**Inline optical inspection machine for circuit boards**

**Who and why**
- Electronics assemblers need every board photographed and checked in the line, without an operator handling it.
- 150 machines a year.

**Boards**
- 50 x 50 mm up to 533 mm along the line by 610 mm across; 0.5 to 5 mm thick; up to 3 kg.
- A 5 mm strip along both side edges is free of parts. Elsewhere parts stand up to 30 mm above and 50 mm below.
- 30 µm per pixel or finer, sharp over the whole top face, also on wide boards that sag.
- A 250 x 200 mm board passes in 15 s.
- Any change of board width runs by itself within 30 s.

**Line**
- Boards travel from left to right, 950 ±10 mm above the floor. The lane's front edge is the line's fixed reference.
- SMEMA signals to both neighbours, which stand close by. Routine service is from front and rear only.

**Machine**
- At most 1,250 mm along the line, 1,550 mm deep and 2,100 mm high, console and cords aside; at most 1,000 kg. Forks must be able to lift it.
- 230 V, 10 A, 1,800 W at most.
- Indoor hall, with temperature swings of 10 K.
- Screen, keyboard and mouse at the front, removable for transport; a signal light that is seen along the line.

**Safety**
- Emergency stops front and rear, to IEC 60204-1.
- Moving parts stand still before a hand can reach them (ISO 13855).

**Cost**
- Build cost of 35,000 EUR.
- Tooling for the whole machine under 10,000 EUR.

# The design

**Move the camera, not the board**

The largest board, 533 x 610 mm, decides the layout. If the board moves under a fixed camera, it sweeps 2 x 610 = 1,220 mm across the line, and both conveyor rails, the frame and the covers must share the other 330 mm of my depth. So the board stands still and the camera travels over it on a bridge.

I take a 2,352 x 1,728 pixel camera and a telecentric lens with a 61.1 x 44.9 mm field: 61.1 / 2,352 = 26 µm per pixel. The bridge travels 570 mm along the line and the head 650 mm across it, so the optical axis reaches every edge of the largest board.

A 250 x 200 mm board takes 5 x 5 = 25 fields. At 10 m/s² a 44.9 mm step lasts 2√(0.0449/10) = 0.13 s. I allow 0.3 s a field with settling and flashes, or 7.5 s. Belts at 400 mm/s add 3.4 s and the clamp 0.75 s, about 12 s in all.

**Axes that start and stop all day**

I want 1.2 m/s. A 20 x 20 mm ball screw must then turn at 3,600 rpm, but at 900 mm free length, with one end fixed and the other supported, its whirling limit is near 3,200. Iron-core linear motors have no such limit. The bridge with its head is about 40 kg and needs 400 N at 10 m/s²; two motors, one at each end, give 560 N peak and 240 N rated. The head, about 11 kg, needs 110 N and some friction on top, from one motor with 120 N rated and 280 N peak. The head therefore makes the steps within a row, and the bridge moves only between rows.

The beam is a two-cell 6063 extrusion, 90 x 170 x 950 mm. Solid, it would weigh 39 kg, the bridge's whole allowance; the section's 4,970 mm² gives 12.7 kg. Its die is the one shaping tool I spend money on. Saddles and carriage are milled from 6061 plate.

The X rails lie 910 mm apart. If the aluminium beam warms by 10 K it grows 23e-6 x 910 x 10 = 0.21 mm. The front saddle fixes it. In the rear saddle each block hangs on a leaf 3.5 mm thick, 30 high and 53 long, about 600 N/mm, so a block sees 125 N.

Hydraulic shock absorbers end both strokes. The bridge at full speed brings ½ x 40 x 1.2² = 29 J to two that take 59 J each. Cables run in carriers of 80 mm radius, ten times the thickest cable.

**A base that is machined once**

A granite bed of 1,350 x 1,040 x 150 mm weighs 610 kg before stand, cabinet and axes. A mineral casting needs a mould, which the tooling budget won't carry. I weld the base from S235: legs of 120 x 120 x 8 tube, a 20 mm bed, and two 150 x 100 x 8 girders on three posts each. After stress relief, the seats of the X rails and the four conveyor pads are milled in one set-up, so the conveyor lies true to the gantry. The cutter needs a free path, so the rail seats are the base's highest faces and the upper frame is bolted on afterwards.

**Holding any board in focus**

Boards vary from 0.5 to 5 mm in thickness. A focus axis would add mass to the head and cost a drive. Instead, the clamp lifts the board's top face against fixed lips 6.3 mm over the transport plane, 209 mm below the lens, which is its working distance.

Each rail has a lift bar on two preloaded ball guides. Two springs press it up and an eccentric draws it down, so the grip suits any thickness and holds without power. A spring gives at most about 44 N. Drawing both bars down takes 176 N x 3.5 mm = 0.62 N m, plus about 0.63 N m of friction at the rims (0.2 x 176 N x 18 mm); the gearmotor is rated at 2 N m.

The belts, 3 mm wide, lie under the board's edge. With the rollers' flanges and screw heads they use at most 4.2 mm of the free strip. One stepper turns both drive pulleys through a square shaft, on which the rear pulley slides. The front rail is fixed. The rear one rides on two 20 mm shafts and is pushed by two Tr12 x 3 screws 800 mm apart, joined by a toothed belt, because one screw could let so long a rail rack. The screws lock themselves. At 600 rpm they give 30 mm/s.

On a 50 mm lane the rails' faces are 60 mm apart, so pieces that face their like on the other rail must stay under 30 mm; lift bars and spring seats reach 27.

Wide boards sag, so three brush strips rise under them from a stand held on the bed by magnets. Lowered, it leaves 55 mm free. It suits lanes from 135 mm up.

**Light**

Three LED rings and an axial lamp behind a beam splitter give four angles of light. Red, green and blue of each are switched separately, twelve channels in all.

**Covers and the operator's hand**

At 150 machines a year press tools don't pay, so the covers are mostly 2 mm sheet, laser-cut, bent and powder coated. They end 10 mm above the frame's underside, so forks bear on steel tube. The side panels' main screws enter from front, rear and top.

A hood opens at the front on two gas springs. I estimate that they slightly outweigh it when shut, so magnets hold it down; this needs a test. Opening it trips a coded switch. At 560 N the bridge stops in 1.2 / 14 = 0.09 s. With 0.02 s to react, a hand at 1,600 mm/s covers 176 mm; the way from the sill over the front axis cover to the beam is about 240 mm. Through the 40 mm under the cover's front edge it would be only about 55 mm to the moving readhead bracket, so that edge is bent in to 3 mm from the rail's seat, and the cover's posts fill the slots at its ends. Whether that saves a guard lock is still open.

The electrics stand on a plate behind the rear door and the screwed panel beside it. Rails, motors, drives, camera, lens, computer, bearings and console arm are bought.

**Building and servicing it**

Rails, magnets and scales go on the machined base, then the bridge. The conveyor is built on a bench, slides in from the side, and a round and a relieved pin then locate it. Head, upper frame, electrics and covers follow. To change a belt, the drive shaft draws back 50 mm and the belt lifts off toward the lane.

**Check against the brief**

- Board sizes: met, with lanes from 47 to 613 mm, 570 mm of bridge travel and lips 6.3 mm up. Belt pull on a 3 kg board: to be tested.
- Free edge: met, 4.2 mm used. Parts: met on flat boards, 35 mm above a 5 mm board at the side slot and 55 mm below. Only 5 mm is left for sag over the lowered brushes; the sag of wide, thin boards has to be worked out, and the support redesigned to go lower if it is more, as its screw ends only 5 mm over the bed.
- Pixel size: met, 26 µm. Sharpness on sagging boards: to be tested, once the sag left beside the brushes is worked out against the lens's depth of field. Brushes can't support a place where tall parts hang.
- 15 s a board: about 12 s calculated, to be tested.
- Width change: time met, 560 / 30 = 19 s. By itself: missed where the new lane is too narrow for the board support's place; it is then moved or lifted out by hand. The stand is too wide for the narrowest lanes, so I ask the buyer: may an operator do this at such changes?
- Transport height and fixed front edge: met; the feet cover 940 to 960 mm. SMEMA sockets are fitted; signals to be tested.
- Size: met at 1,110 mm along the line, 1,377 mm deep over the emergency stops, and 1,907 mm high with the feet at their highest setting. The tunnels add to the length: the side panels are 1,070 mm apart outside, so each tunnel may reach (1,250 - 1,070) / 2 = 90 mm; the line's gaps are to be checked for that.
- Mass: met, about 900 of 1,000 kg, without the tunnels. Forks: met, with 170 mm free under the lower braces.
- Supply: the branches add up to 1.7 + 0.8 + 5.5 = 8.0 A, so 10 A is met; 1,800 W is to be tested, as 8.0 A is 1,840 VA; if it is exceeded, the drives' acceleration has to come down.
- 10 K swing: met for the rail blocks' load, 125 N on blocks that carry over 10 kN; picture accuracy to be tested.
- Console and signal light: met, with the lamps above the roof. The arm comes off with six M8 bolts.
- Emergency stops: fitted front and rear; behind each red head, 40 mm wide, a yellow disc of 60 mm gives the background that IEC 60204-1 asks for. Reach through the hood: for the bridge, not shown yet. The sum above asks for 176 mm, and the way is about 240 mm over the axis cover and 134 + 47 = 181 mm round its ends, over the buffers. Past the right end, between buffer and rail, it is only about 132 + 36 = 168 mm to the front rail block at the end of its stroke. But the bridge, which brakes at 10 m/s², has its full speed only up to 1.2² / (2 x 10) = 72 mm before that end, and the stop takes 52 mm. So it stands at least 20 mm short, and the way is 188 mm. Margins of 5 and 12 mm are too thin for an assumed 0.02 s, and ISO 13855 adds what fingers reach through the gap before the switch trips. Both have to be worked out from the chosen devices, for the head too; if the way is too short, the hood needs a guard lock. If belts and moving rail lost power only with the contactors, 0.2 s after the hood opens, a hand would have covered 0.2 x 1,600 = 320 mm, about the way past the cover's end to the front belt. So the safety relay switches off the stepper drivers' torque at once, which leaves 0.2 - 0.02 = 0.18 s to run down; whether they then stand still in time is to be tested. Reach through the board slots: missed as delivered. They are open, 800 x 137 mm, and need a tunnel guard to each neighbour; holes beside the slots are ready for it. Both tunnels must come with the machine, made to the line's gaps, and be screwed on before it first runs.
- Service from front and rear: met for electrics. The LED rings' screws face down, so the head has to come off through the hood to change them; this and the belt change are to be tested. Exchanging the whole conveyor means pulling the machine out of the line.
- Cost: not costed, so neither 35,000 EUR for the build nor 10,000 EUR for tooling is shown; both need quotes before release, the die's included. The welded base, bent sheet, single extrusion die and missing focus axis serve it.

Another trade-off: the X rails have only the blocks' wipers against dirt. That the board support must be lifted out by hand for lanes under 135 mm is an open miss.

**Open points**

- Not yet in the model that follows, and needed before its release: both tunnels. Their length has to be worked out from the gap to each neighbour, which the buyer must give.
- The buyer's answer on the board support is needed before release too; until then that miss stands. If it is no, the support must be redesigned to clear every lane by itself.
- Also to be settled before release: the reach through the hood, which may call for a guard lock, the sag of wide boards, and the quotes for build and tooling.

design.py (build123d, millimetres) builds the pieces and their assembly, and ends with product, the parts list, where each made piece names the folder of its shop programs. Its other words: bodies: what moves as one, the first standing still; joins: how the copies of a body hold; joints: a tree, each at 0 in the pose drawn; stops: copies that meet at the end of a range; loops: pins that close a linkage; couples: gears, screws, belts and cables; followers: pushed along until they touch; springs: their two ends; cables: drawn only; order: each copy with the way it comes from, and how far; show: about six seconds of the product at work; beside: lies by the product; slings: cloth or cord fast to two bodies; bends: pressed aside as the other moves; yearly: how many are made in a year; spec: the ratings, loads, sizes and flows of such a product; drives: what moves each axis; tools: tool points with their payload; unit: two parts of one bought reducer or screw; tolerances: datums, sizes and fits that matter, by piece. Part 1 of 6:

FILE: design.py
"""Inline optical inspection machine for circuit boards: welded frame, sheet cabinet, linear-motor gantry, camera head, edge-belt conveyor.

x runs from the front face to the rear, y along the line (boards travel toward -y), z up from the floor."""

import math
from functools import cache
from itertools import product as combinations

from build123d import *


# ---------------------------------------------------------------- sizes: cabinet
DEPTH, WALL_Y, HEIGHT, LINE_LENGTH = 1351, 535, 1892, 1110
ROOF, SEAM, GAP = 1695, 750, 3
SKIRT = 180  # lower edge of the covers, 10 over the underside of the frame, by which forks lift the machine
SHEET, RETURN, HEM = 2, 47, 13  # cover sheet, its deep and its shallow flanges
SLOT_X, SLOT_TOP, FILLER_TOP = (228, 1028), 985, 848
FILLER_SCREW_X, FILLER_SCREW_Z = (SLOT_X[0] + 8, SLOT_X[1] - 8), (766, 832)
GUARD_HOLE_X, GUARD_HOLE_Z, GUARD_HOLE = (182, 1047), (823, 848, 923, 948), 5.5
LEFT_WALL_HOLES = ((1087, 1617, 8), (1087, 1544, 8), (1186, 1425, 5), (1047, 883, 5.5))  # x, z, diameter
TIE_MOUNT_X, TIE_MOUNT_Z = 1055, (1077, 1417)
HOOD_X, HOOD_DROP, HOOD_LEAN, STEP_Z = 350, 25, 23.5, 935  # the parting of hood and side panel
STEP_X = HOOD_X - (ROOF - HOOD_DROP - STEP_Z) * math.tan(math.radians(HOOD_LEAN))
CROWN_FLAT, CROWN_R, CROWN_FALL = 29, 500, 12  # the hood's top: level length, radius, degrees
HOOD_OPEN, KNUCKLE = 75, 10
HINGE = (HOOD_X - GAP / 2, 0, ROOF + KNUCKLE / 2)
HINGE_SCREW = 17.5  # from the hinge's axis
WINDOW_W, WINDOW_H, WINDOW_Z, WINDOW_LAP, WINDOW_T = 760, 400, 1340, 24, 4
PULL_Z, INTERLOCK_Y = 1092, 250
DOOR_Y, DOOR_Z, DOOR_HINGE_Z, DOOR_OPEN = 380, (240, 670), (310, 600), 100
DOOR_EDGES, LOCK_IN = (DOOR_Y, 235), 30  # the free edges of the front and the rear door, each seen from its own side
POCKET_DEPTH = 15  # it guards the push buttons; the emergency stops' whole heads stand out of it, 13 proud of the covers
CONTROL_POCKET, SOCKET_POCKET = (-200, 812, 260, 80), (325, 480, 130, 380)  # y, z, width, height, each seen from its own side
FAN_Y, FAN_Z, FAN_HOLES = (-100, -260), 400, 105  # in the rear door
TOWER_XY, TOWER_D, TOWER_LENGTH, TOWER_LAMP = (1235, 400), 56, 295, 60
HOOD_CATCH, HOOD_CATCH_UP = (80, 12, GAP), 100  # in the parting, so far up from its step
EARTH_Y, DOOR_EARTH, PANEL_EARTH, HOOD_EARTH_Y = (-356, -300), (-330, 620), (325, 260), -350  # screws in the middle and the cross braces; studs at y, z
SPRING_Y, SPRING_FOOT_Z, SPRING_ARM, SPRING_STROKE = 477, 1215, (-85, -135), 190  # gas springs, over the head's widest parts; the arm is measured from the hinge
LUG_X, LUG_H = (-125, 15), 80  # a gas spring's lug, from its boss: it spreads the spring's moment over the hood's cheek

# ---------------------------------------------------------------- sizes: frame
FRAME_Y = 520
LEG, LEG_WALL, LEG_Z, FOOT_PLATE_T, PAD_D = 120, 8, 80, 20, 100
LEG_X, LEG_Y = (SHEET + LEG / 2, DEPTH - SHEET - LEG / 2), FRAME_Y - LEG / 2
BED_TOP, BED_T = 760, 20
BRACE_H, BRACE_WALL, BRACE_Z = 60, 5, (200, 710)
MIDDLE_X = 1000  # the brace over the electrical plate
POST_W, POST_T, POST_WALL, FRONT_POST_T, FRONT_POST_H = 60, 40, 5, 20, 170
POST_Y = FRAME_Y - POST_W / 2
STRUT_X, STRUT_LEAN, STRUT_W, STRUT_T, STRUT_WALL, BOSS_D = 108, 18, 40, 30, 3, 14
FOOT_L, FOOT_T, FOOT_HOLES = 100, 10, (-38, -14)  # the top frame stands on four feet, bolted to the bed
CONVEYOR_PAD, PAD_X, PAD_Y, PAD_BOLT_Y, PAD_DOWEL_Y = (50, 330, 8), (345, 925), 290, 145, 90
SIDE_SCREW_Y, COVER_SCREW_Y = 498, 475
LEG_SCREW_Z = (220, 450, 690)
CONSOLE_Y, CONSOLE_POST_W = 390, 110  # the arm's seat
ARM_PLATE, ARM_HOLE_PITCH = (170, 100, 6), (148, 36)  # the arm's wall plate: two rows of three holes
GIRDER_X, GIRDER_W, GIRDER_H, GIRDER_LENGTH, GIRDER_TOP = (105, 1105), 150, 100, 970, 960
SEAT_X, SEAT_T, SEAT_LENGTH, SEAT_SHOULDER = (-73, 67), 20, 890, 3

# ---------------------------------------------------------------- sizes: gantry
BRIDGE_STROKE, HEAD_STROKE = 570, 650
BRIDGE_Y, MID_X = 40, sum(GIRDER_X) / 2  # the middles of both strokes
HEAD_X = 437
RAIL_LENGTH = 880
X_GUIDE = dict(w=23, h=22, sink=9, screw=6, block_w=48, block_l=84, top=40, under=5.5, holes=35, length=RAIL_LENGTH, pitch=60, count=15)  # size 25 ball rail, ISO 12090
Y_GUIDE = dict(w=15, h=15, sink=5.3, screw=4, block_w=34, block_l=61, top=28, under=4.3, holes=26, length=860, pitch=60, count=15)  # size 15
RAIL_OFF, MAGNET_OFF, SCALE_OFF, BUFFER_OFF = 45, -23, -68, -9  # across a seat, toward the conveyor
MAGNET_LENGTH, MAGNET_W, MAGNET_H, MAGNET_BACK, AIR_GAP, MOTOR_H = 800, 64, 10, 5, 0.8, 40
COIL_L, COIL_W = 143, 56
SADDLE_L, SADDLE_T, X_BLOCK_Y, SADDLE_NOTCH = 220, 30, 80, (-18, 88)  # the leads of coil and readhead come up in the notched corners
LEAF_X, LEAF_Y, LEAF_SLOT = (7, 10.5), (45, 98), 9  # the rear saddle's two leaves
BEAM_W, BEAM_H, BEAM_LENGTH, RECESS_W, RECESS_D = 90, 170, 950, 68, MOTOR_H - Y_GUIDE["top"]
BEAM_WALL, BEAM_FLOOR, BEAM_ROOF, BEAM_RIDGE = 6, 12, 8, 2.5
Y_MOTOR_Z, Y_RAIL_OFF, Y_SCALE_Z, Y_BLOCK_X = 75, 55, 164, 50
CARRIAGE_W, CARRIAGE_T, CARRIAGE_Z, TAB_W, TAB_TOP = 180, 12, (2, 171), 70, 230
# Shock absorbers, 59 J each: unbraked at 1.2 m/s the bridge (40 kg) brings 29 J to two and the head (11 kg) 8 J to one, which stops either at 5 g.
BUFFER_D, BUFFER_L, BUFFER_STROKE, BUFFER_OUT, BUFFER_Z, BUFFER_BLOCK = 20, 73, 15, 2, 48, (30, 48, 65)
OVERTRAVEL, LIMIT_MAGNET, LIMIT_OFF = (45, 30), (5, 60, 3), 9.5  # from limit to buffer, bridge and head; the magnets lie beside the scales, and keep the limit tripped to the end
AXIS_COVER_X, AXIS_COVER_Z, AXIS_COVER_T, COVER_POST, COVER_POST_OFF = (14, 125), (975, 1069), 3, (35, 20), -53
CHAIN_H, CHAIN_R, CHAIN_WALL, CHAIN_TONGUE = 26, 80, 4, 30  # the radius is ten diameters of the thickest cable
CABLE_D = {"motor": 8, "strobe": 8, "camera link": 7, "camera lead": 5, "readhead": 4}
# The cables lie side by side, with separators between the motors' and the rest: inside width, place of the separators, and each cable's kind and place.
X_LANES = 70, -6, (("motor", -30), ("motor", -21), ("motor", -12), ("strobe", 0), ("camera link", 9), ("camera lead", 16.5), ("readhead", 22), ("readhead", 27), ("readhead", 32))
Y_LANES = 44, -10.5, (("motor", -16.5), ("strobe", -4.5), ("camera link", 4.5), ("camera lead", 12), ("readhead", 18))

# ---------------------------------------------------------------- sizes: camera head
OPTIC_OFF = 106  # optical axis to the beam's face
HEAD_PLATE_W, HEAD_PLATE_T, HEAD_PLATE_TOP, DOWEL_SLOT_L = 172, 10, 150, 8
LENS_D, LENS_LENGTH, CLAMP_H, CLAMP_X, CLAMP_FRONT, CLAMP_SLIT = 100, 270, 35, (-62, 74), -58, 2
CHEEK_X, CHEEK_T, CHEEK_H, CHEEK_FRONT = 48, 10, 110, -68  # the axial lamp stands as far from its diffuser as its rows of one colour are apart
GLASS_L, GLASS_T, GROOVE_W, GROOVE_D, DIFFUSER_Y, DIFFUSER_H = 116, 3, 3.3, 2.5, -48.5, 90
SHELL_R, SHELL_H, SHELL_BORE_R, SHELL_TOP_R, SHELL_WAIST = 92, 58, 41, 72, -30
LEDGES = ((41, 56, -12), (56, 72, -28), (72, 88, -44))  # inner radius, outer radius and height of each LED ring's seat
LEAD_SLOT = (14, -86, -43)  # width, and from and to along y
PCB = 1.6

# ---------------------------------------------------------------- sizes: conveyor; heights are measured from the transport plane
TRANSPORT = 945  # SMEMA transport plane, boards carried on a 3 mm edge; the feet set it to the line's 950 +-10
FIXED_FACE, LANE, LANE_RANGE, BOARD_LENGTH = 307, 250, (47, 613), 534  # boards 50 to 610 wide, and 3 to each stop
RAIL_T, RAIL_TOP, RAIL_END_Z, RAIL_BELLY_Y = 12, -0.7, -95, 490
GUIDE_EDGE, EDGE, LANE_PLAY, GUIDE_T, LIP_T = 4.75, 3, 0.5, 7, 1.5
GUIDE_LEAD_IN = 35, 4.5  # length and depth
MOVING_FACE, MOVING_BOTTOM = FIXED_FACE + LANE + LANE_PLAY + 2 * GUIDE_EDGE, -160
WALL_FACE, WALL_TOP = 964, -68
BASE_X, BASE_Y, BASE_T = (270, 990), 485, 12
BASE_Z = BED_TOP + CONVEYOR_PAD[2]
BASE_TOP = BASE_Z + BASE_T - TRANSPORT
BOARD_EDGE = GUIDE_EDGE + LANE_PLAY / 2
BELT_X, BELT_T, IDLER_D, PULLEY_D = (BOARD_EDGE, BOARD_EDGE + EDGE), 1, 20, 32  # the whole belt lies under the board's edge, and the lip over the same strip
IDLER_Y, IDLER_Z, SNUB_Y = 543, (-11, -45), 440
DRIVE = (455, -92)  # y and z of the belt shaft
SCREW_Y, GUIDE_SHAFT_Y, SHAFT_Z, GUIDE_SHAFT_D, SCREW_LEAD = 400, 330, -128, 20, 3
OPTIC_Y = BRIDGE_Y - BEAM_W / 2 - OPTIC_OFF
CAM, CAM_D, CAM_THROW = (OPTIC_Y, -124), 36, 3.5
SQUARE, SQUARE_BORE, JOURNAL = 10, 10.1, 8
BLADE_X, BLADE_T, BLADE_TOP, STRIP_H = 3, 2, -7, 25  # the blade passes behind the belt, and its strip lifts belt and board against the lip
LIFT_GUIDE = dict(w=12, h=8, sink=4.5, screw=3, block_w=27, block_l=45, top=13, under=3, holes=20, thread=3.5, length=65, pitch=25, count=3)  # size 12 miniature ball rail
LIFT_GUIDE_Y, LIFT_RAIL_Z, LIFT_BLOCK_Z, LIFT_SCREW_SINK = 55, -127, -130, 3
BAR_T, BAR_L, BAR_Z, YOKE_W, YOKE_BOTTOM, PIN_Y, PIN_D = 14, 440, (-92, -72), 140, -158, 160, 8
PIN_BLOCK, PIN_BLOCK_TOP = (27, 32, 20), -135
FINGER, FINGER_GAP_Z, STOP_STROKE = (20, 6, 6), 0.1, 8  # the gap over the belt is set with a feeler
STOP_Y = OPTIC_Y - BOARD_LENGTH / 2 - FINGER[1] / 2
TENSIONER, TENSIONER_D, TENSIONER_W, TENSIONER_SLOT = (200, -105), 32, 12, (-122, -95)  # y and z, diameter, width, range in z
MOUNT, MOUNT_L, NEMA_HOLES, NEMA_PILOT = 60, 45, 47.14, 38.1  # NEMA 23 face

# ---------------------------------------------------------------- sizes: board support; heights are measured from the transport plane
SUPPORT_CLEAR, SUPPORT_LIFT = 55, 61  # free under a passing board; from there to the thinnest board as clamped
BRUSH_W, BRUSH_BACK, BRISTLE, BRUSH_TAB, BRUSH_L, END_BRUSH_Y = 20, 4, 13, 12, (300, 80), 225
CARRIER, SUPPORT_BAR, SUPPORT_LEG, SUPPORT_MAGNET = (20, 530, 8), (45, 400, 8), (45, 25), (20, 6)
SUPPORT_LEG_Y, SUPPORT_MOTOR_Y, SUPPORT_SWITCH_Y = 170, -50, 50
ROD_D, ROD_BUSHING, SMALL_NEMA_HOLES, SMALL_NEMA_PILOT = 8, (15, 24), 31, 22  # ball bushing LM8UU; NEMA 17 face

# ---------------------------------------------------------------- features
UP, DOWN, REAR, FRONT, LEFT, RIGHT = (0, 0, 1), (0, 0, -1), (1, 0, 0), (-1, 0, 0), (0, 1, 0), (0, -1, 0)
TURNS = {UP: (0, 0, 0), DOWN: (180, 0, 0), REAR: (0, 90, 0), FRONT: (0, -90, 0), LEFT: (-90, 0, 0), RIGHT: (90, 0, 0)}
ABOUT_FACE, UPSIDE_DOWN = Rot(0, 0, 180), Rot(180, 0, 0)
STANDING, HANGING = (Align.CENTER, Align.CENTER, Align.MIN), (Align.CENTER, Align.CENTER, Align.MAX)
PITCH = {2.5: 0.45, 3: 0.5, 4: 0.7, 5: 0.8, 6: 1, 8: 1.25, 20: 2.5}
CLEARANCE = {3: 3.4, 4: 4.5, 5: 5.5, 6: 6.6, 8: 9}
LEAD_IN = 0.4
COUNTERBORE = {3: 6.5, 4: 8, 5: 10, 6: 11, 8: 15}
CLINCH_HOLE, CLINCH_BODY = {3: 4.2, 4: 5.4, 5: 6.4}, {3: (6.3, 1.5), 4: (7.9, 2), 5: (8.7, 2)}  # self-clinching nuts carry the threads in sheet


def pair(half, middle=0):
    return middle - half, middle + half


def row(count, pitch, middle=0):
    return tuple(middle + (k - (count - 1) / 2) * pitch for k in range(count))


def grid(*axes):
    """All points with these coordinates; each is a number or several."""
    return list(combinations(*(a if isinstance(a, (tuple, list)) else (a,) for a in axes)))


def circle(radius, *angles):
    return [(radius * math.cos(math.radians(a)), radius * math.sin(math.radians(a))) for a in angles]


def facing(way, points, within=(Pos(),)):
    """Places at the points whose z looks that way, once for each of the places they lie within."""
    return [frame * Pos(*point) * Rot(*TURNS[way]) for frame in within for point in points]


def block(x, y, z, mode=Mode.ADD):
    with Locations((sum(x) / 2, sum(y) / 2, sum(z) / 2)):
        Box(abs(x[1] - x[0]), abs(y[1] - y[0]), abs(z[1] - z[0]), mode=mode)


def boss(way, points, d, height):
    with Locations(*facing(way, points)):
        Cylinder(d / 2, height, align=STANDING)


def drill(way, points, d, depth):
    """Holes into the face that looks that way."""
    with Locations(*facing(way, points)):
        Cylinder(d / 2, depth, align=HANGING, mode=Mode.SUBTRACT)


def ream(way, points, d, depth):
    """Holes to H7, with a lead-in."""
    drill(way, points, d, depth)
    with Locations(*facing(way, points)):
        Cone(d / 2 - LEAD_IN, d / 2 + LEAD_IN, 2 * LEAD_IN, align=HANGING, mode=Mode.SUBTRACT)


def tap_blind(way, points, size, depth):
    drill(way, points, size, depth)
    drill(way, points, size - PITCH[size], depth + 2 * PITCH[size])


def counterbore(way, points, size, sink, depth):
    drill(way, points, CLEARANCE[size], depth)
    drill(way, points, COUNTERBORE[size], sink)


def window(plane, centres, width, height, radius, depth):
    """Openings with round corners, cut to both sides of the plane."""
    with BuildSketch(plane) as opening:
        with Locations(*centres):
            RectangleRounded(width, height, radius)
    extrude(opening.sketch, amount=depth, both=True, mode=Mode.SUBTRACT)


def turned(*points):
    """A body of revolution about z from the corners (radius, z) of its half section."""
    with BuildSketch(Plane.XZ) as half:
        Polygon(*points, align=None)
    revolve(half.sketch, Axis.Z)


def rounded(corners, radii):
    """A plane face with straight sides; radii gives the radius at the corners of those numbers."""
    with BuildSketch() as shape:
        with BuildLine():
            Polyline(*corners, close=True)
        make_face()
        for k, radius in radii.items():
            fillet(shape.vertices().sort_by_distance(corners[k])[0], radius)
    return shape.face()


def hollow_section(plane, width, height, wall, length):
    """Cold-formed tube to EN 10219, to both sides of the plane."""
    with BuildSketch(plane) as section:
        RectangleRounded(width, height, 2 * wall)
        RectangleRounded(width - 2 * wall, height - 2 * wall, wall, mode=Mode.SUBTRACT)
    extrude(section.sketch, amount=length / 2, both=True)


def box_corners(u, v):
    """Counter-clockwise; its sides are numbered 0 low, 1 right, 2 high, 3 left."""
    return [(u[0], v[0]), (u[1], v[0]), (u[1], v[1]), (u[0], v[1])]


def folded(plane, side, corners, t, flanges, radii=None):
    """A sheet with its outer face on the plane and square flanges toward that side (1 or -1), inside radius t.

    corners: the outline over the flanges, counter-clockwise. flanges: side number -> depth, or (depth, set-back at its start, at its end)."""
    points, normal = [Vector(*c) for c in corners], Vector(0, 0, side)
    ways = [(b - a).normalized() for a, b in zip(points, points[1:] + points[:1])]
    inward = [Vector(-w.Y, w.X) for w in ways]
    flat = []
    for k, point in enumerate(points):
        before, after = (point + inward[i] * (2 * t * (i % len(points) in flanges)) for i in (k - 1, k))
        flat.append(before + ways[k - 1] * ((after - before).dot(inward[k]) / ways[k - 1].dot(inward[k])))
    extrude(plane * rounded(flat, radii or {}), amount=t, dir=plane.z_dir * side)
    for k, flange in flanges.items():
        depth, first, last = flange if isinstance(flange, tuple) else (flange, 0, 0)
        start, end = flat[k] + ways[k] * first, flat[(k + 1) % len(flat)] - ways[k] * last
        across = Plane(start, x_dir=-inward[k], z_dir=(-inward[k]).cross(normal))
        with BuildSketch() as bend:
            with Locations((0, 2 * t)):
                Circle(2 * t)
                Circle(t, mode=Mode.SUBTRACT)
            Rectangle(2 * t, 2 * t, align=Align.MIN, mode=Mode.INTERSECT)
            with Locations((t, 2 * t)):
                Rectangle(t, depth - 2 * t, align=Align.MIN)
        extrude(plane * (across * bend.face()), amount=(end - start).length, dir=plane.from_local_coords(ways[k]) - plane.origin)


def band(wheels, offset):
    """The outline that runs counter-clockwise round wheels (u, v, radius), offset from their rims; a negative radius lies outside it."""
    wheels = [(Vector(u, v), r + offset) for u, v, r in wheels]
    spans = []
    for (a, ra), (b, rb) in zip(wheels, wheels[1:] + wheels[:1]):
        out = (b - a).normalized().rotate(Axis.Z, -math.degrees(math.acos((ra - rb) / (b - a).length)))
        spans.append((a + out * ra, b + out * rb))
    with BuildSketch() as inside:
        with BuildLine():
            for (a, b), (c, _) in zip(spans, spans[1:] + spans[:1]):
                Line(a, b)
                TangentArc(b, c, tangent=b - a)
        make_face()
    return inside.face()


# ---------------------------------------------------------------- the list of pieces, and where their copies stand
PIECES, AT, SCREWS = {}, {}, {}
S235, DC01, GALVANISED, STAINLESS = "mild steel S235", "steel DC01", "galvanised steel DX51D", "stainless steel 304"
ALUMINIUM, ACETAL = "aluminium 6061-T6", "acetal (POM)"
WHITE, BLACK, BRIGHT, ZINC = "#d3d4cd paint", "black anodised aluminium", "aluminium", "zinc steel"


def made(name, material, finish, places, **more):
    PIECES[name], AT[name] = dict(folder=name.lower().replace(" ", "_"), material=material, finish=finish, **more), places


def bought(name, what, places, finish=None, grams=None, **more):
    PIECES[name], AT[name] = dict(bought=what, **{word: value for word, value in dict(finish=finish, grams=grams).items() if value}, **more), places


def screws(name, standard, size, length, places):
    SCREWS[name] = standard, size, length
    bought(name, f"{standard} M{size}x{length}", places, ZINC if standard == BUTTON else None)


def clinch_nuts(name, size, places):
    bought(name, f"CLINCH M{size}", places)


def threads(way, points, size, depth, male=False, pitch=None):
    return [dict(male=male, d=size, pitch=pitch or PITCH[size], to=list(Vector(*p) - Vector(*way) * depth), **{"from": list(p)}) for p in points]


# ---------------------------------------------------------------- standard parts
CAP, BUTTON, SET = "ISO4762", "ISO7380", "ISO4026"
HEADS = {CAP: {3: (5.5, 3, 2.5), 4: (7, 4, 3), 5: (8.5, 5, 4), 6: (10, 6, 5), 8: (13, 8, 6)},
         BUTTON: {3: (5.7, 1.65, 2), 4: (7.6, 2.2, 2.5), 5: (9.5, 2.75, 3)}}  # across, high, key
BEARINGS = {624: (4, 6.9, 13, 5), 608: (8, 12.5, 22, 7), 6804: (20, 23.8, 32, 7)}  # bore, inner ring, outside, width


@cache
def make_screw(standard, size, length):
    across, high, key = HEADS[standard][size]
    crown = [(across / 2, 0.9 * high), (0.45 * across, high)] if standard == CAP else [(across / 2, 0.15 * high), (0.45 * across, 0.45 * high), (0.65 * key, high)]
    with BuildPart() as screw:
        turned((0, -length), (0.39 * size, -length), (size / 2, 0.12 * size - length), (size / 2, 0), (across / 2, 0), *crown, (0, high))
        with BuildSketch(Plane.XY.offset(high)):
            RegularPolygon(key / 2, 6, major_radius=False)
        extrude(amount=-0.55 * high, mode=Mode.SUBTRACT)
    return screw.part


@cache
def make_set_screw(_, size, length):
    with BuildPart() as screw:
        turned((0, -length), (0.39 * size, -length), (size / 2, 0.11 * size - length), (size / 2, 0), (0, 0))
        with BuildSketch():
            RegularPolygon(size / 4, 6, major_radius=False)
        extrude(amount=-0.39 * length, mode=Mode.SUBTRACT)
    return screw.part


@cache
def make_nut(size, flats, high):
    with BuildPart() as nut:
        with BuildSketch():
            RegularPolygon(flats / 2, 6, major_radius=False)
            Circle(size / 2, mode=Mode.SUBTRACT)
        extrude(amount=high)
    return nut.part


@cache
def make_lock_nut(size, flats, high):
    with BuildPart() as nut:
        add(make_nut(size, flats, 0.8 * size))
        turned(*box_corners((size / 2, 0.45 * flats), (0.8 * size, high)))
    return nut.part


@cache
def make_clinch_nut(size):
    shank, (body, high) = CLINCH_HOLE[size] / 2, CLINCH_BODY[size]
    with BuildPart() as nut:
        turned((size / 2, -0.9), (shank, -0.9), (shank, 0), (body / 2, 0), (body / 2, high), (size / 2, high))
    return nut.part


@cache
def make_ring(bore, outside, width):
    with BuildPart() as ring:
        turned(*box_corners((bore / 2, outside / 2), (0, width)))
    return ring.part


@cache
def make_dowel(d, length):
    with BuildPart() as dowel:
        Cylinder(d / 2, length, align=STANDING)
        chamfer(dowel.edges().filter_by(GeomType.CIRCLE), d / 10)
    return dowel.part


def make_inner_ring(number):
    bore, land, _, width = BEARINGS[number]
    return make_ring(bore, land, width)


def make_outer_ring(number):
    _, land, outside, width = BEARINGS[number]
    return make_ring(land + 0.6, outside, width)


def bearings(name, number, places):
    bought(name + " inner ring", f"BEARING {number}", places)
    bought(name + " outer ring", f"BEARING {number}", places)


# ================================================================ welded frame
LEG_BOTTOM, BED_UNDER, TOP_RAIL_Z = LEG_Z + FOOT_PLATE_T, BED_TOP - BED_T, ROOF - SHEET - POST_T / 2
SIDE_BRACE_L, CROSS_BRACE_L = LEG_X[1] - LEG_X[0] - LEG, 2 * LEG_Y - LEG
POST_BOTTOM = BED_TOP + FOOT_T
REAR_POST_H, TOP_RAIL_L = TOP_RAIL_Z - POST_T / 2 - POST_BOTTOM, DEPTH - 2 * SHEET - HOOD_X
TOP_RAIL_X, TOP_CROSS_X = HOOD_X + SHEET + TOP_RAIL_L / 2, (HOOD_X + SHEET + POST_W / 2, DEPTH - SHEET - POST_W / 2)
FRONT_POST_Z, REAR_POST_Z = BED_TOP + FRONT_POST_H / 2, POST_BOTTOM + REAR_POST_H / 2
LEG_SCREW = SIDE_SCREW_Y - LEG_Y
POST_SCREWS = (SIDE_SCREW_Y - POST_Y, COVER_SCREW_Y - POST_Y)
FRONT_POST_HOLES, REAR_POST_HOLES, TOP_RAIL_HOLES, CROSS_HOLES = pair(55), row(3, 390), row(3, 430), row(3, 300)
HINGE_HOLES, HINGE_HOLE_OFF = row(7, 140), HINGE[0] + HINGE_SCREW - TOP_CROSS_X[0]
ROOF_LEAF_HOLES = (-SIDE_SCREW_Y, *HINGE_HOLES, SIDE_SCREW_Y)  # the end screws go into the top rails, where the gas springs lift the hood's cheeks
FLOOR_HOLES, TOWER_HOLES = row(3, 450), pair(30)
PLATE_X = MIDDLE_X + LEG / 2  # back of the electrical plate
PLATE_SCREW_X = PLATE_X - 20
STRUT_LENGTH = REAR_POST_H / math.cos(math.radians(STRUT_LEAN))
SPRING_FOOT = (STRUT_X + (SPRING_FOOT_Z - POST_BOTTOM) * math.tan(math.radians(STRUT_LEAN)), SPRING_FOOT_Z)
STRUT_FEET, POST_FEET = (facing(UP, grid(x, pair(FRAME_Y - width / 2), BED_TOP)) for x, width in ((STRUT_X - 22, STRUT_T), (DEPTH - SHEET - FOOT_L / 2, POST_W)))
POST_BOLTS = [(foot.position.X + x, foot.position.Y) for foot in STRUT_FEET + POST_FEET for x in FOOT_HOLES]
BASE_BOLTS, BASE_DOWELS = grid(PAD_X, [y for middle in pair(PAD_Y) for y in pair(PAD_BOLT_Y, middle)]), grid(PAD_X[0], pair(PAD_Y + PAD_DOWEL_Y))
ARM_HOLES = grid(pair(ARM_HOLE_PITCH[0] / 2), row(3, ARM_HOLE_PITCH[1]))
CONSOLE_BOLTS = [(CONSOLE_Y + y, FRONT_POST_Z + z) for z, y in ARM_HOLES]
CABLE_WINDOWS = (((215, -290), 40, 100), ((1200, 190), 50, 180))  # centre, along x, along y
RAIL_HOLES, MAGNET_HOLES, MAGNET_HOLE_OFF = row(X_GUIDE["count"], X_GUIDE["pitch"]), row(6, 150), 27
BUFFER_SCREW_OFF = 17
X_BUFFER_Y = (BRIDGE_STROKE + SADDLE_L + BUFFER_BLOCK[0]) / 2 + BUFFER_STROKE + BUFFER_OUT
COVER_POST_Y, COVER_POST_HOLES = (SEAT_LENGTH - COVER_POST[1]) / 2, pair(9)
X_TRAY_HOLES, X_TRAY_Z = row(3, 200, -160), 890
VENT = 5


@cache
def make_leg():
    length = BED_UNDER - LEG_BOTTOM
    with BuildPart() as leg:
        hollow_section(Plane.XY.offset(length / 2), LEG, LEG, LEG_WALL, length)
        drill(FRONT, grid(-LEG / 2, pair(LEG_SCREW), [z - LEG_BOTTOM for z in LEG_SCREW_Z]), 5, LEG_WALL)
    return leg.part


@cache
def make_foot_plate():
    with BuildPart() as plate:
        with BuildSketch():
            RectangleRounded(LEG, LEG, 2 * LEG_WALL)
            Circle(20 / 2, mode=Mode.SUBTRACT)
        extrude(amount=FOOT_PLATE_T)
    return plate.part


@cache
def make_foot():
    with BuildPart() as foot:
        turned((0, 0), (PAD_D / 2 - 2, 0), (PAD_D / 2, 2), (PAD_D / 2, 24), (PAD_D / 2 - 8, 34), (20, 42), (15, 50), (10, 50), (10, 149), (9, 150), (0, 150))
    return foot.part


@cache
def make_side_brace():
    with BuildPart() as brace:
        hollow_section(Plane.YZ, LEG, BRACE_H, BRACE_WALL, SIDE_BRACE_L)
        drill(UP, grid(FLOOR_HOLES, 0, BRACE_H / 2), 5, BRACE_WALL)  # the upper pair lies holes down, and so is vented
    return brace.part


@cache
def make_cross_brace():
    with BuildPart() as brace:
        hollow_section(Plane.XZ, LEG, BRACE_H, BRACE_WALL, CROSS_BRACE_L)
        drill(FRONT, grid(-LEG / 2, CROSS_HOLES, 0), 5, BRACE_WALL)
        drill(DOWN, [(0, EARTH_Y[1], -BRACE_H / 2)], 5, BRACE_WALL)
    return brace.part


@cache
def make_middle_brace():
    with BuildPart() as brace:
        hollow_section(Plane.XZ, LEG, BRACE_H, BRACE_WALL, CROSS_BRACE_L)
        drill(DOWN, grid(PLATE_SCREW_X - MIDDLE_X, CROSS_HOLES, -BRACE_H / 2), 5, BRACE_WALL)
        drill(REAR, [(LEG / 2, EARTH_Y[0], 0)], 5, BRACE_WALL)
    return brace.part


@cache
def make_bed():
    with BuildPart() as bed:
        with BuildSketch():
            with Locations((DEPTH / 2, 0)):
                RectangleRounded(DEPTH - 2 * SHEET, 2 * FRAME_Y, 6)
            for centre, length, width in CABLE_WINDOWS:
                with Locations(centre):
                    RectangleRounded(length, width, 15, mode=Mode.SUBTRACT)
        extrude(amount=-BED_T)
        tap_blind(UP, [(*p, 0) for p in POST_BOLTS], 8, 13)
    return bed.part


@cache
def make_conveyor_pad():
    """Welded on the bed; face and holes are machined in the set-up of the track seats, so the conveyor lies true to the gantry."""
    with BuildPart() as pad:
        Box(*CONVEYOR_PAD, align=STANDING)
        drill(UP, grid(0, pair(PAD_BOLT_Y), CONVEYOR_PAD[2]), 6, CONVEYOR_PAD[2])
        ream(UP, [(0, PAD_DOWEL_Y, CONVEYOR_PAD[2])], 6, CONVEYOR_PAD[2])
    return pad.part


def frame_foot(width):
    with BuildPart() as foot:
        Box(FOOT_L, width, FOOT_T, align=STANDING)
        drill(UP, grid(FOOT_HOLES, 0, FOOT_T), CLEARANCE[8], FOOT_T)
    return foot.part


@cache
def make_post_foot():
    return frame_foot(POST_W)


@cache
def make_strut_foot():
    """No wider than its strut, it passes the girder's end as the top frame is lowered."""
    return frame_foot(STRUT_T)


@cache
def make_console_post():
    """Behind the fascia, it takes the six bolts of the console arm's plate."""
    with BuildPart() as post:
        Box(FRONT_POST_T, CONSOLE_POST_W, FRONT_POST_H)
        drill(FRONT, [(-FRONT_POST_T / 2, y, z) for z, y in ARM_HOLES], 8, FRONT_POST_T)
    return post.part


@cache
def make_girder_post():
    length = GIRDER_TOP - GIRDER_H - BED_TOP
    with BuildPart() as post:
        hollow_section(Plane.XY.offset(length / 2), LEG, LEG, LEG_WALL, length)
        drill(LEFT, [(0, LEG / 2, length / 2)], VENT, LEG_WALL)
    return post.part


@cache
def make_girder():
    with BuildPart() as girder:
        hollow_section(Plane.XZ, GIRDER_W, GIRDER_H, LEG_WALL, GIRDER_LENGTH)
        drill(REAR, grid(GIRDER_W / 2, X_TRAY_HOLES, X_TRAY_Z - GIRDER_TOP + GIRDER_H / 2), 5, LEG_WALL)
    return girder.part


@cache
def make_track_seat():
    """The highest face of the welded base; both seats are milled on it in one set-up, before the top frame is bolted on: one plane for rail, magnets and scale, and a shoulder that the rail lies against."""
    (outer, inner), shoulder = SEAT_X, RAIL_OFF + X_GUIDE["w"] / 2
    with BuildPart() as seat:
        with BuildSketch(Plane.XZ):
            Polygon((outer, -SEAT_T), (inner, -SEAT_T), (inner, SEAT_SHOULDER), (shoulder, SEAT_SHOULDER), (shoulder, 0), (outer, 0), align=None)
        extrude(amount=SEAT_LENGTH / 2, both=True)
        tap_blind(UP, grid(RAIL_OFF, RAIL_HOLES, 0), 6, 14)
        tap_blind(UP, grid(pair(MAGNET_HOLE_OFF, MAGNET_OFF), MAGNET_HOLES, 0), 4, 9)
        tap_blind(UP, grid(pair(BUFFER_SCREW_OFF, BUFFER_OFF), pair(X_BUFFER_Y), 0), 6, 14)
        tap_blind(UP, grid([COVER_POST_OFF + x for x in COVER_POST_HOLES], pair(COVER_POST_Y), 0), 6, 14)
    return seat.part


@cache
def make_front_post():
    with BuildPart() as post:
        Box(FRONT_POST_T, POST_W, FRONT_POST_H)
        tap_blind(FRONT, grid(-FRONT_POST_T / 2, POST_SCREWS, FRONT_POST_HOLES), 5, 11)
    return post.part


@cache
def make_rear_post():
    with BuildPart() as post:
        hollow_section(Plane.XY, POST_T, POST_W, POST_WALL, REAR_POST_H)
        drill(REAR, grid(POST_T / 2, POST_SCREWS, REAR_POST_HOLES), 5, POST_WALL)
    return post.part


@cache
def make_strut():
    """Mitred at both ends; it runs behind the hood's parting and carries a gas spring."""
    foot = (SPRING_FOOT_Z - POST_BOTTOM) / math.cos(math.radians(STRUT_LEAN))
    with BuildPart() as strut:
        hollow_section(Plane.XY.offset(STRUT_LENGTH / 2), STRUT_W, STRUT_T, STRUT_WALL, STRUT_LENGTH + STRUT_W)
        split(bisect_by=Plane.XY.rotated((0, -STRUT_LEAN, 0)), keep=Keep.TOP)
        split(bisect_by=Plane(Pos(0, 0, STRUT_LENGTH) * Rot(0, -STRUT_LEAN, 0)), keep=Keep.BOTTOM)
        drill(LEFT, [(0, STRUT_T / 2, foot)], BOSS_D, STRUT_T)
    return strut.part


@cache
def make_spring_boss():
    """Welded through a strut or into a lug of the hood, it gives a gas spring's pin its full thread."""
    with BuildPart() as sleeve:
        Cylinder(BOSS_D / 2, STRUT_T, align=HANGING)
        tap_blind(UP, [(0, 0, 0)], 6, 14)
    return sleeve.part


@cache
def make_top_rail():
    with BuildPart() as rail:
        hollow_section(Plane.YZ, POST_W, POST_T, POST_WALL, TOP_RAIL_L)
        drill(UP, grid(TOP_RAIL_HOLES, POST_SCREWS, POST_T / 2), 5, POST_WALL)
        drill(UP, grid(pair(TOP_RAIL_X - HINGE[0] - HINGE_SCREW), POST_SCREWS[0], POST_T / 2), 5, POST_WALL)  # for the hood's hinge; one piece serves left and right
    return rail.part


@cache
def make_top_cross():
    with BuildPart() as rail:
        hollow_section(Plane.XZ, POST_W, POST_T, POST_WALL, 2 * POST_Y - POST_W)
        drill(UP, grid(HINGE_HOLE_OFF, HINGE_HOLES, POST_T / 2), 5, POST_WALL)
        drill(FRONT, grid(-POST_W / 2, CROSS_HOLES, 0), 5, POST_WALL)
        drill(REAR, grid(POST_W / 2, [y - TOWER_XY[1] for y in TOWER_HOLES], 0), 5, POST_WALL)
    return rail.part


CORNERS = grid(LEG_X, pair(LEG_Y))
SEATS = [Pos(GIRDER_X[0], BRIDGE_Y, GIRDER_TOP + SEAT_T), Pos(GIRDER_X[1], BRIDGE_Y, GIRDER_TOP + SEAT_T) * ABOUT_FACE]
made("Leg", S235, WHITE, [Pos(x, y, LEG_BOTTOM) * Rot(0, 0, 180 * (x == LEG_X[1])) for x, y in CORNERS])
made("Foot plate", S235, WHITE, [Pos(x, y, LEG_Z) for x, y in CORNERS])
made("Side brace", S235, WHITE, [Pos(DEPTH / 2, y, z) * Rot(180 * (z == BRACE_Z[1]), 0, 0) for z, y in grid(BRACE_Z, pair(LEG_Y))])
made("Cross brace", S235, WHITE, [Pos(x, 0, z) * Rot(0, 0, 180 * (x == LEG_X[1])) for z, x in grid(BRACE_Z, LEG_X)])
made("Middle brace", S235, WHITE, [Pos(MIDDLE_X, 0, BRACE_Z[1])])
made("Bed", S235, WHITE, [Pos(0, 0, BED_TOP)])
made("Girder post", S235, WHITE, facing(UP, grid(GIRDER_X, row(3, 390), BED_TOP)))
made("Girder", S235, WHITE, facing(UP, grid(GIRDER_X, 0, GIRDER_TOP - GIRDER_H / 2)))
made("Track seat", S235, WHITE, SEATS)  # the milled faces are masked, and oiled
made("Front post", S235, WHITE, [Pos(SHEET + FRONT_POST_T / 2, y, FRONT_POST_Z) * Rot(180 * (y < 0), 0, 0) for y in pair(POST_Y)])
made("Console post", S235, WHITE, [Pos(SHEET + FRONT_POST_T / 2, CONSOLE_Y, FRONT_POST_Z)])
made("Conveyor pad", S235, WHITE, [Pos(x, y, BED_TOP) * Rot(0, 0, 180 * (y < 0)) for x, y in grid(PAD_X, pair(PAD_Y))])
made("Post foot", S235, WHITE, POST_FEET)
made("Strut foot", S235, WHITE, STRUT_FEET)
made("Rear post", S235, WHITE, [Pos(DEPTH - SHEET - POST_T / 2, y, REAR_POST_Z) * Rot(180 * (y < 0), 0, 0) for y in pair(POST_Y)])
made("Strut", S235, WHITE, [Pos(STRUT_X, y, POST_BOTTOM) * Rot(0, STRUT_LEAN, 0) for y in pair(FRAME_Y - STRUT_T / 2)])
made("Top rail", S235, WHITE, [Pos(TOP_RAIL_X, y, TOP_RAIL_Z) * Rot(0, 0, 180 * (y < 0)) for y in pair(POST_Y)])
made("Top cross", S235, WHITE, [Pos(TOP_CROSS_X[0], 0, TOP_RAIL_Z), Pos(TOP_CROSS_X[1], 0, TOP_RAIL_Z) * ABOUT_FACE])
bought("Foot", "levelling foot M20 x 100 with rubber pad 100, 20 kN", [Pos(x, y, 0) for x, y in CORNERS], "black rubber", 900, material="steel", threads=threads(UP, [(0, 0, 150)], 20, 100, male=True))
bought("Foot nut", "ISO4032 M20", [Pos(x, y, LEG_Z - 18) for x, y in CORNERS])
screws("Post bolt", CAP, 8, 20, facing(UP, [(*p, POST_BOTTOM) for p in POST_BOLTS]))


# ================================================================ cabinet
COVER_Y = WALL_Y - RETURN - SHEET  # roof, fascia and rear doors lie between the side panels' flanges
SIDE_SCREW = SIDE_SCREW_Y - WALL_Y
FRONT_POST_SCREW_Z = [FRONT_POST_Z + z for z in FRONT_POST_HOLES]
REAR_POST_SCREW_Z = [REAR_POST_Z + z for z in REAR_POST_HOLES]
TOP_RAIL_SCREW_X = [TOP_RAIL_X + x for x in TOP_RAIL_HOLES]
LOWER_COVER_HOLES = grid(pair(LEG_Y - LEG_SCREW), LEG_SCREW_Z) + grid(CROSS_HOLES, BRACE_Z)  # y, z
FASCIA_HOLES = LOWER_COVER_HOLES + grid(pair(COVER_SCREW_Y), FRONT_POST_SCREW_Z)
UPPER_DOOR_HOLES = grid(pair(COVER_SCREW_Y), REAR_POST_SCREW_Z) + grid(CROSS_HOLES, TOP_RAIL_Z)
ROOF_HOLES = grid(TOP_RAIL_SCREW_X, pair(COVER_SCREW_Y)) + grid(TOP_CROSS_X[1] - HINGE_HOLE_OFF, HINGE_HOLES[::2])  # x, y
FILLER_W, FILLER_BRACKET = SLOT_X[1] - SLOT_X[0] - 1, (25, 4, 76)  # angle: leg, thickness, length
FILLER_Z = sum(FILLER_SCREW_Z) / 2
DOOR_HINGE = (-SHEET - KNUCKLE / 2, GAP / 2 - DOOR_Y)
DOOR_MID_Z, DOOR_HINGE_HOLES = sum(DOOR_Z) / 2, pair(18)
DOOR_SCREW_Z = [z + k for z in DOOR_HINGE_Z for k in DOOR_HINGE_HOLES]
LOCK_HOLES, LOCK_D, LOCK_FLANGE = pair(18), 19, 4
INTERLOCK_HOLES, INTERLOCK_Z, INTERLOCK_SPACER = pair(11), pair(14, STEP_Z + GAP / 2), 8  # switch and magnet, 4 apart through notches in both flanges
INTERLOCK_NOTCH = (SHEET + INTERLOCK_SPACER - 1, 2 * HEM), pair(22, INTERLOCK_Y)
BUTTON_HOLE, BUTTON_Y = 22.3, (-85, -15, 35, 85)  # IEC 60947-5-1: emergency stop, reset, start, stop
REAR_STOP, ISOLATOR, GLAND, LINE_SOCKETS, NET_SOCKET = (0, 150), (0, 70), (0, -5), ((0, -65), (0, -105)), (0, -145)  # y, z in the pocket
ISOLATOR_HOLES, SOCKET_HOLES, SOCKET_D = pair(18), pair(18), 24
POCKET_BACK = SHEET + POCKET_DEPTH
WINDOW_STUDS = grid(row(4, 240), pair(WINDOW_H / 2 + WINDOW_LAP / 2))
PULL, PULL_HOLES = (130, 34, 20), pair(74)
SPRING_HEAD = (HINGE[0] + SPRING_ARM[0], HINGE[2] + SPRING_ARM[1])
SPRING_LENGTH, SPRING_PIN = math.dist(SPRING_FOOT, SPRING_HEAD), 8
SPRING_FACE = FRAME_Y - STRUT_T
TOWER_Z, TOWER_BOLTS = HEIGHT - TOWER_LENGTH, circle(35, 0, 120, 240)
TOWER_BRACKET_X = TOP_CROSS_X[1] - POST_W / 2


def side_panel(holes):
    """The left upper side panel, from its front lower corner."""
    top, step, slot = ROOF - SEAM, STEP_Z - SEAM, SLOT_TOP - SEAM
    outline = [(0, 0), (SLOT_X[0], 0), (SLOT_X[0], slot), (SLOT_X[1], slot), (SLOT_X[1], 0), (DEPTH, 0), (DEPTH, top), (HOOD_X, top), (HOOD_X, top - HOOD_DROP), (STEP_X, step), (0, step)]
    flanges = {0: HEM, 1: (RETURN, 7, HEM + 2), 2: (HEM, 6, 6), 3: (RETURN, HEM + 2, 7), 4: HEM, 5: RETURN, 6: RETURN, 8: (RETURN, 8, 8), 10: RETURN}
    with BuildPart() as panel:
        folded(Plane.XZ, 1, outline, SHEET, flanges)
        drill(LEFT, grid(GUARD_HOLE_X, 0, [z - SEAM for z in GUARD_HOLE_Z]), GUARD_HOLE, SHEET)
        for x, z, d in holes:
            drill(LEFT, [(x, 0, z - SEAM)], d, SHEET)
        drill(FRONT, grid(0, SIDE_SCREW, [z - SEAM for z in FRONT_POST_SCREW_Z]), CLEARANCE[6], SHEET)
        drill(REAR, grid(DEPTH, SIDE_SCREW, [z - SEAM for z in REAR_POST_SCREW_Z]), CLEARANCE[6], SHEET)
        drill(UP, grid([HINGE[0] + HINGE_SCREW, *TOP_RAIL_SCREW_X], SIDE_SCREW, top), CLEARANCE[6], SHEET)
    return panel.part


@cache
def make_left_panel():
    return side_panel(LEFT_WALL_HOLES)


@cache
def make_right_panel():
    return mirror(side_panel(()), Plane.XZ)


@cache
def make_lower_panel():
    with BuildPart() as panel:
        folded(Plane.XZ, 1, box_corners(pair(DEPTH / 2), (0, SEAM - GAP - SKIRT)), SHEET, {0: HEM, 1: RETURN, 2: HEM, 3: RETURN})
        for way in (FRONT, REAR):
            drill(way, grid(way[0] * DEPTH / 2, SIDE_SCREW, [z - SKIRT for z in LEG_SCREW_Z]), CLEARANCE[6], SHEET)
    return panel.part


@cache
def make_slot_filler():
    with BuildPart() as filler:
        folded(Plane.XZ, 1, box_corners(pair(FILLER_W / 2), (0, FILLER_TOP - SEAM)), SHEET, {0: HEM, 2: HEM})
        drill(LEFT, grid([x - sum(SLOT_X) / 2 for x in FILLER_SCREW_X], 0, [z - SEAM for z in FILLER_SCREW_Z]), CLEARANCE[4], SHEET)
    return filler.part


@cache
def make_filler_bracket():
    leg, t, length = FILLER_BRACKET
    with BuildPart() as bracket:
        with BuildSketch():
            Polygon((0, 0), (leg, 0), (leg, t), (t, t), (t, leg), (0, leg), align=None)
        extrude(amount=length / 2, both=True)
        drill(RIGHT, grid(FILLER_SCREW_X[0] - SLOT_X[0], 0, [z - FILLER_Z for z in FILLER_SCREW_Z]), 4, t)
    return bracket.part


@cache
def make_tie_mount():
    with BuildPart() as mount:
        with BuildSketch():
            RectangleRounded(28, 28, 2)
        extrude(amount=2)
        with BuildSketch(Plane.XY.offset(2)):
            Rectangle(17, 17)
        extrude(amount=4, taper=20)
        block(pair(3), pair(10), (2, 4.4), Mode.SUBTRACT)
        block(pair(10), pair(3), (2, 4.4), Mode.SUBTRACT)
        drill(UP, [(0, 0, 6)], 4, 2)
    return mount.part


@cache
def make_roof():
    with BuildPart() as roof:
        with BuildSketch():
            Polygon(*box_corners((0, DEPTH - HOOD_X), pair(COVER_Y)), align=None)
        extrude(amount=-SHEET)
        drill(UP, [(x - HOOD_X, y, 0) for x, y in ROOF_HOLES + grid(HINGE[0] + HINGE_SCREW, HINGE_HOLES)], CLEARANCE[6], SHEET)
        drill(UP, [(TOWER_XY[0] - HOOD_X, TOWER_XY[1], 0)], TOWER_D + 2, SHEET)
    return roof.part


def wall_openings(edge, y, z, width, height):
    """A doorway with the holes of its hinges, and the mouth of a pocket."""
    window(Plane.YZ, [((edge - DOOR_Y) / 2, DOOR_MID_Z - SKIRT)], edge + DOOR_Y, DOOR_Z[1] - DOOR_Z[0], 3, SHEET)
    drill(FRONT, grid(0, DOOR_HINGE[1] - HINGE_SCREW, [z - SKIRT for z in DOOR_SCREW_Z]), CLINCH_HOLE[4], SHEET)
    window(Plane.YZ, [(y, z - SKIRT)], width - 4 * SHEET, height - 4 * SHEET, 5, SHEET)


@cache
def make_fascia():
    with BuildPart() as fascia:
        folded(Plane.YZ, 1, box_corners(pair(COVER_Y), (0, STEP_Z - SKIRT)), SHEET, {2: 2 * HEM})
        wall_openings(DOOR_EDGES[0], *CONTROL_POCKET)
        drill(FRONT, [(0, y, z - SKIRT) for y, z in FASCIA_HOLES], CLEARANCE[6], SHEET)
        drill(FRONT, [(0, y, z - SKIRT) for y, z in CONSOLE_BOLTS], CLEARANCE[8], SHEET)
        block(*INTERLOCK_NOTCH, pair(SHEET, STEP_Z - SKIRT), Mode.SUBTRACT)
        drill(FRONT, grid(0, [INTERLOCK_Y + y for y in INTERLOCK_HOLES], INTERLOCK_Z[0] - SKIRT), CLEARANCE[4], SHEET)
    return fascia.part


@cache
def make_rear_panel():
    """It stays on the frame, with mains inlet, isolator, emergency stop and sockets beside the door to the electrics."""
    with BuildPart() as panel:
        with BuildSketch(Plane.YZ):
            Polygon(*box_corners(pair(COVER_Y), (0, SEAM - GAP - SKIRT)), align=None)
        extrude(amount=SHEET)
        wall_openings(DOOR_EDGES[1], *SOCKET_POCKET)
        drill(FRONT, [(0, y, z - SKIRT) for y, z in LOWER_COVER_HOLES], CLEARANCE[6], SHEET)
        drill(FRONT, [(0, PANEL_EARTH[0], PANEL_EARTH[1] - SKIRT)], 5, SHEET)
    return panel.part


def pocket(width, height):
    folded(Plane.YZ, -1, box_corners(pair(width / 2), pair(height / 2)), SHEET, dict.fromkeys(range(4), POCKET_DEPTH))

@cache
def make_control_pocket():
    with BuildPart() as box:
        pocket(*CONTROL_POCKET[2:])
        drill(REAR, grid(0, BUTTON_Y, 0), BUTTON_HOLE, SHEET)
    return box.part


@cache
def make_socket_pocket():
    with BuildPart() as box:
        pocket(*SOCKET_POCKET[2:])
        drill(REAR, [(0, *REAR_STOP), (0, *ISOLATOR)], BUTTON_HOLE, SHEET)
        drill(REAR, [(0, *GLAND)], 20.5, SHEET)
        drill(REAR, [(0, *p) for p in (*LINE_SOCKETS, NET_SOCKET)], SOCKET_D + 0.5, SHEET)
        drill(REAR, [(0, y + k, z) for y, z in (*LINE_SOCKETS, NET_SOCKET) for k in SOCKET_HOLES], CLINCH_HOLE[3], SHEET)
        drill(REAR, [(0, ISOLATOR[0] + a, ISOLATOR[1] + b) for a, b in grid(ISOLATOR_HOLES, ISOLATOR_HOLES)], CLEARANCE[4], SHEET)
    return box.part


def door_leaf(edge):
    """Its free edge overlaps the wall, stops on it, and is bent out as a pull."""
    height = DOOR_Z[1] - DOOR_Z[0] - 2 * GAP
    folded(Plane.YZ, 1, box_corners((GAP - DOOR_Y, edge), pair(height / 2)), SHEET, {0: (HEM + SHEET, 20, 10), 2: (HEM + SHEET, 10, 20)})
    folded(Plane.YZ.offset(SHEET), -1, box_corners((edge, edge + HEM), pair(height / 2 - 2 * SHEET)), SHEET, {1: HEM})
    drill(FRONT, [(0, edge - LOCK_IN, 0)], LOCK_D + 0.5, SHEET)
    drill(FRONT, grid(0, edge - LOCK_IN, LOCK_HOLES), CLEARANCE[3], SHEET)
    drill(FRONT, grid(0, DOOR_HINGE[1] + HINGE_SCREW, [z - DOOR_MID_Z for z in DOOR_SCREW_Z]), CLINCH_HOLE[4], SHEET)
    drill(FRONT, [(0, DOOR_EARTH[0], DOOR_EARTH[1] - DOOR_MID_Z)], 5, SHEET)


@cache
def make_front_door():
    with BuildPart() as door:
        door_leaf(DOOR_EDGES[0])
        window(Plane.YZ, grid(row(4, 130), row(4, 16, -130)), 110, 6, 2.5, SHEET)  # air inlet
    return door.part


@cache
def make_rear_lower_door():
    with BuildPart() as door:
        door_leaf(DOOR_EDGES[1])
        window(Plane.YZ, grid(FAN_Y, row(9, 10, FAN_Z - DOOR_MID_Z)), 88, 6, 2.5, SHEET)  # air outlet
        drill(FRONT, [p for y in FAN_Y for p in grid(0, pair(FAN_HOLES / 2, y), pair(FAN_HOLES / 2, FAN_Z - DOOR_MID_Z))], CLEARANCE[4], SHEET)
    return door.part


@cache
def make_rear_upper_door():
    with BuildPart() as door:
        with BuildSketch(Plane.YZ):
            Polygon(*box_corners(pair(COVER_Y), (0, ROOF - SHEET - 1 - SEAM)), align=None)
        extrude(amount=-SHEET)
        drill(REAR, [(0, y, z - SEAM) for y, z in UPPER_DOOR_HOLES], CLEARANCE[6], SHEET)
    return door.part


# The hood is drawn from the lower edge of its front face.
HOOD_Z = STEP_Z + GAP
HOOD_H, HOOD_BACK = ROOF - HOOD_Z, HOOD_X - GAP
CROWN_X = HOOD_BACK - CROWN_FLAT - CROWN_R * math.tan(math.radians(CROWN_FALL / 2))
BROW = HOOD_H - CROWN_X * math.tan(math.radians(CROWN_FALL))
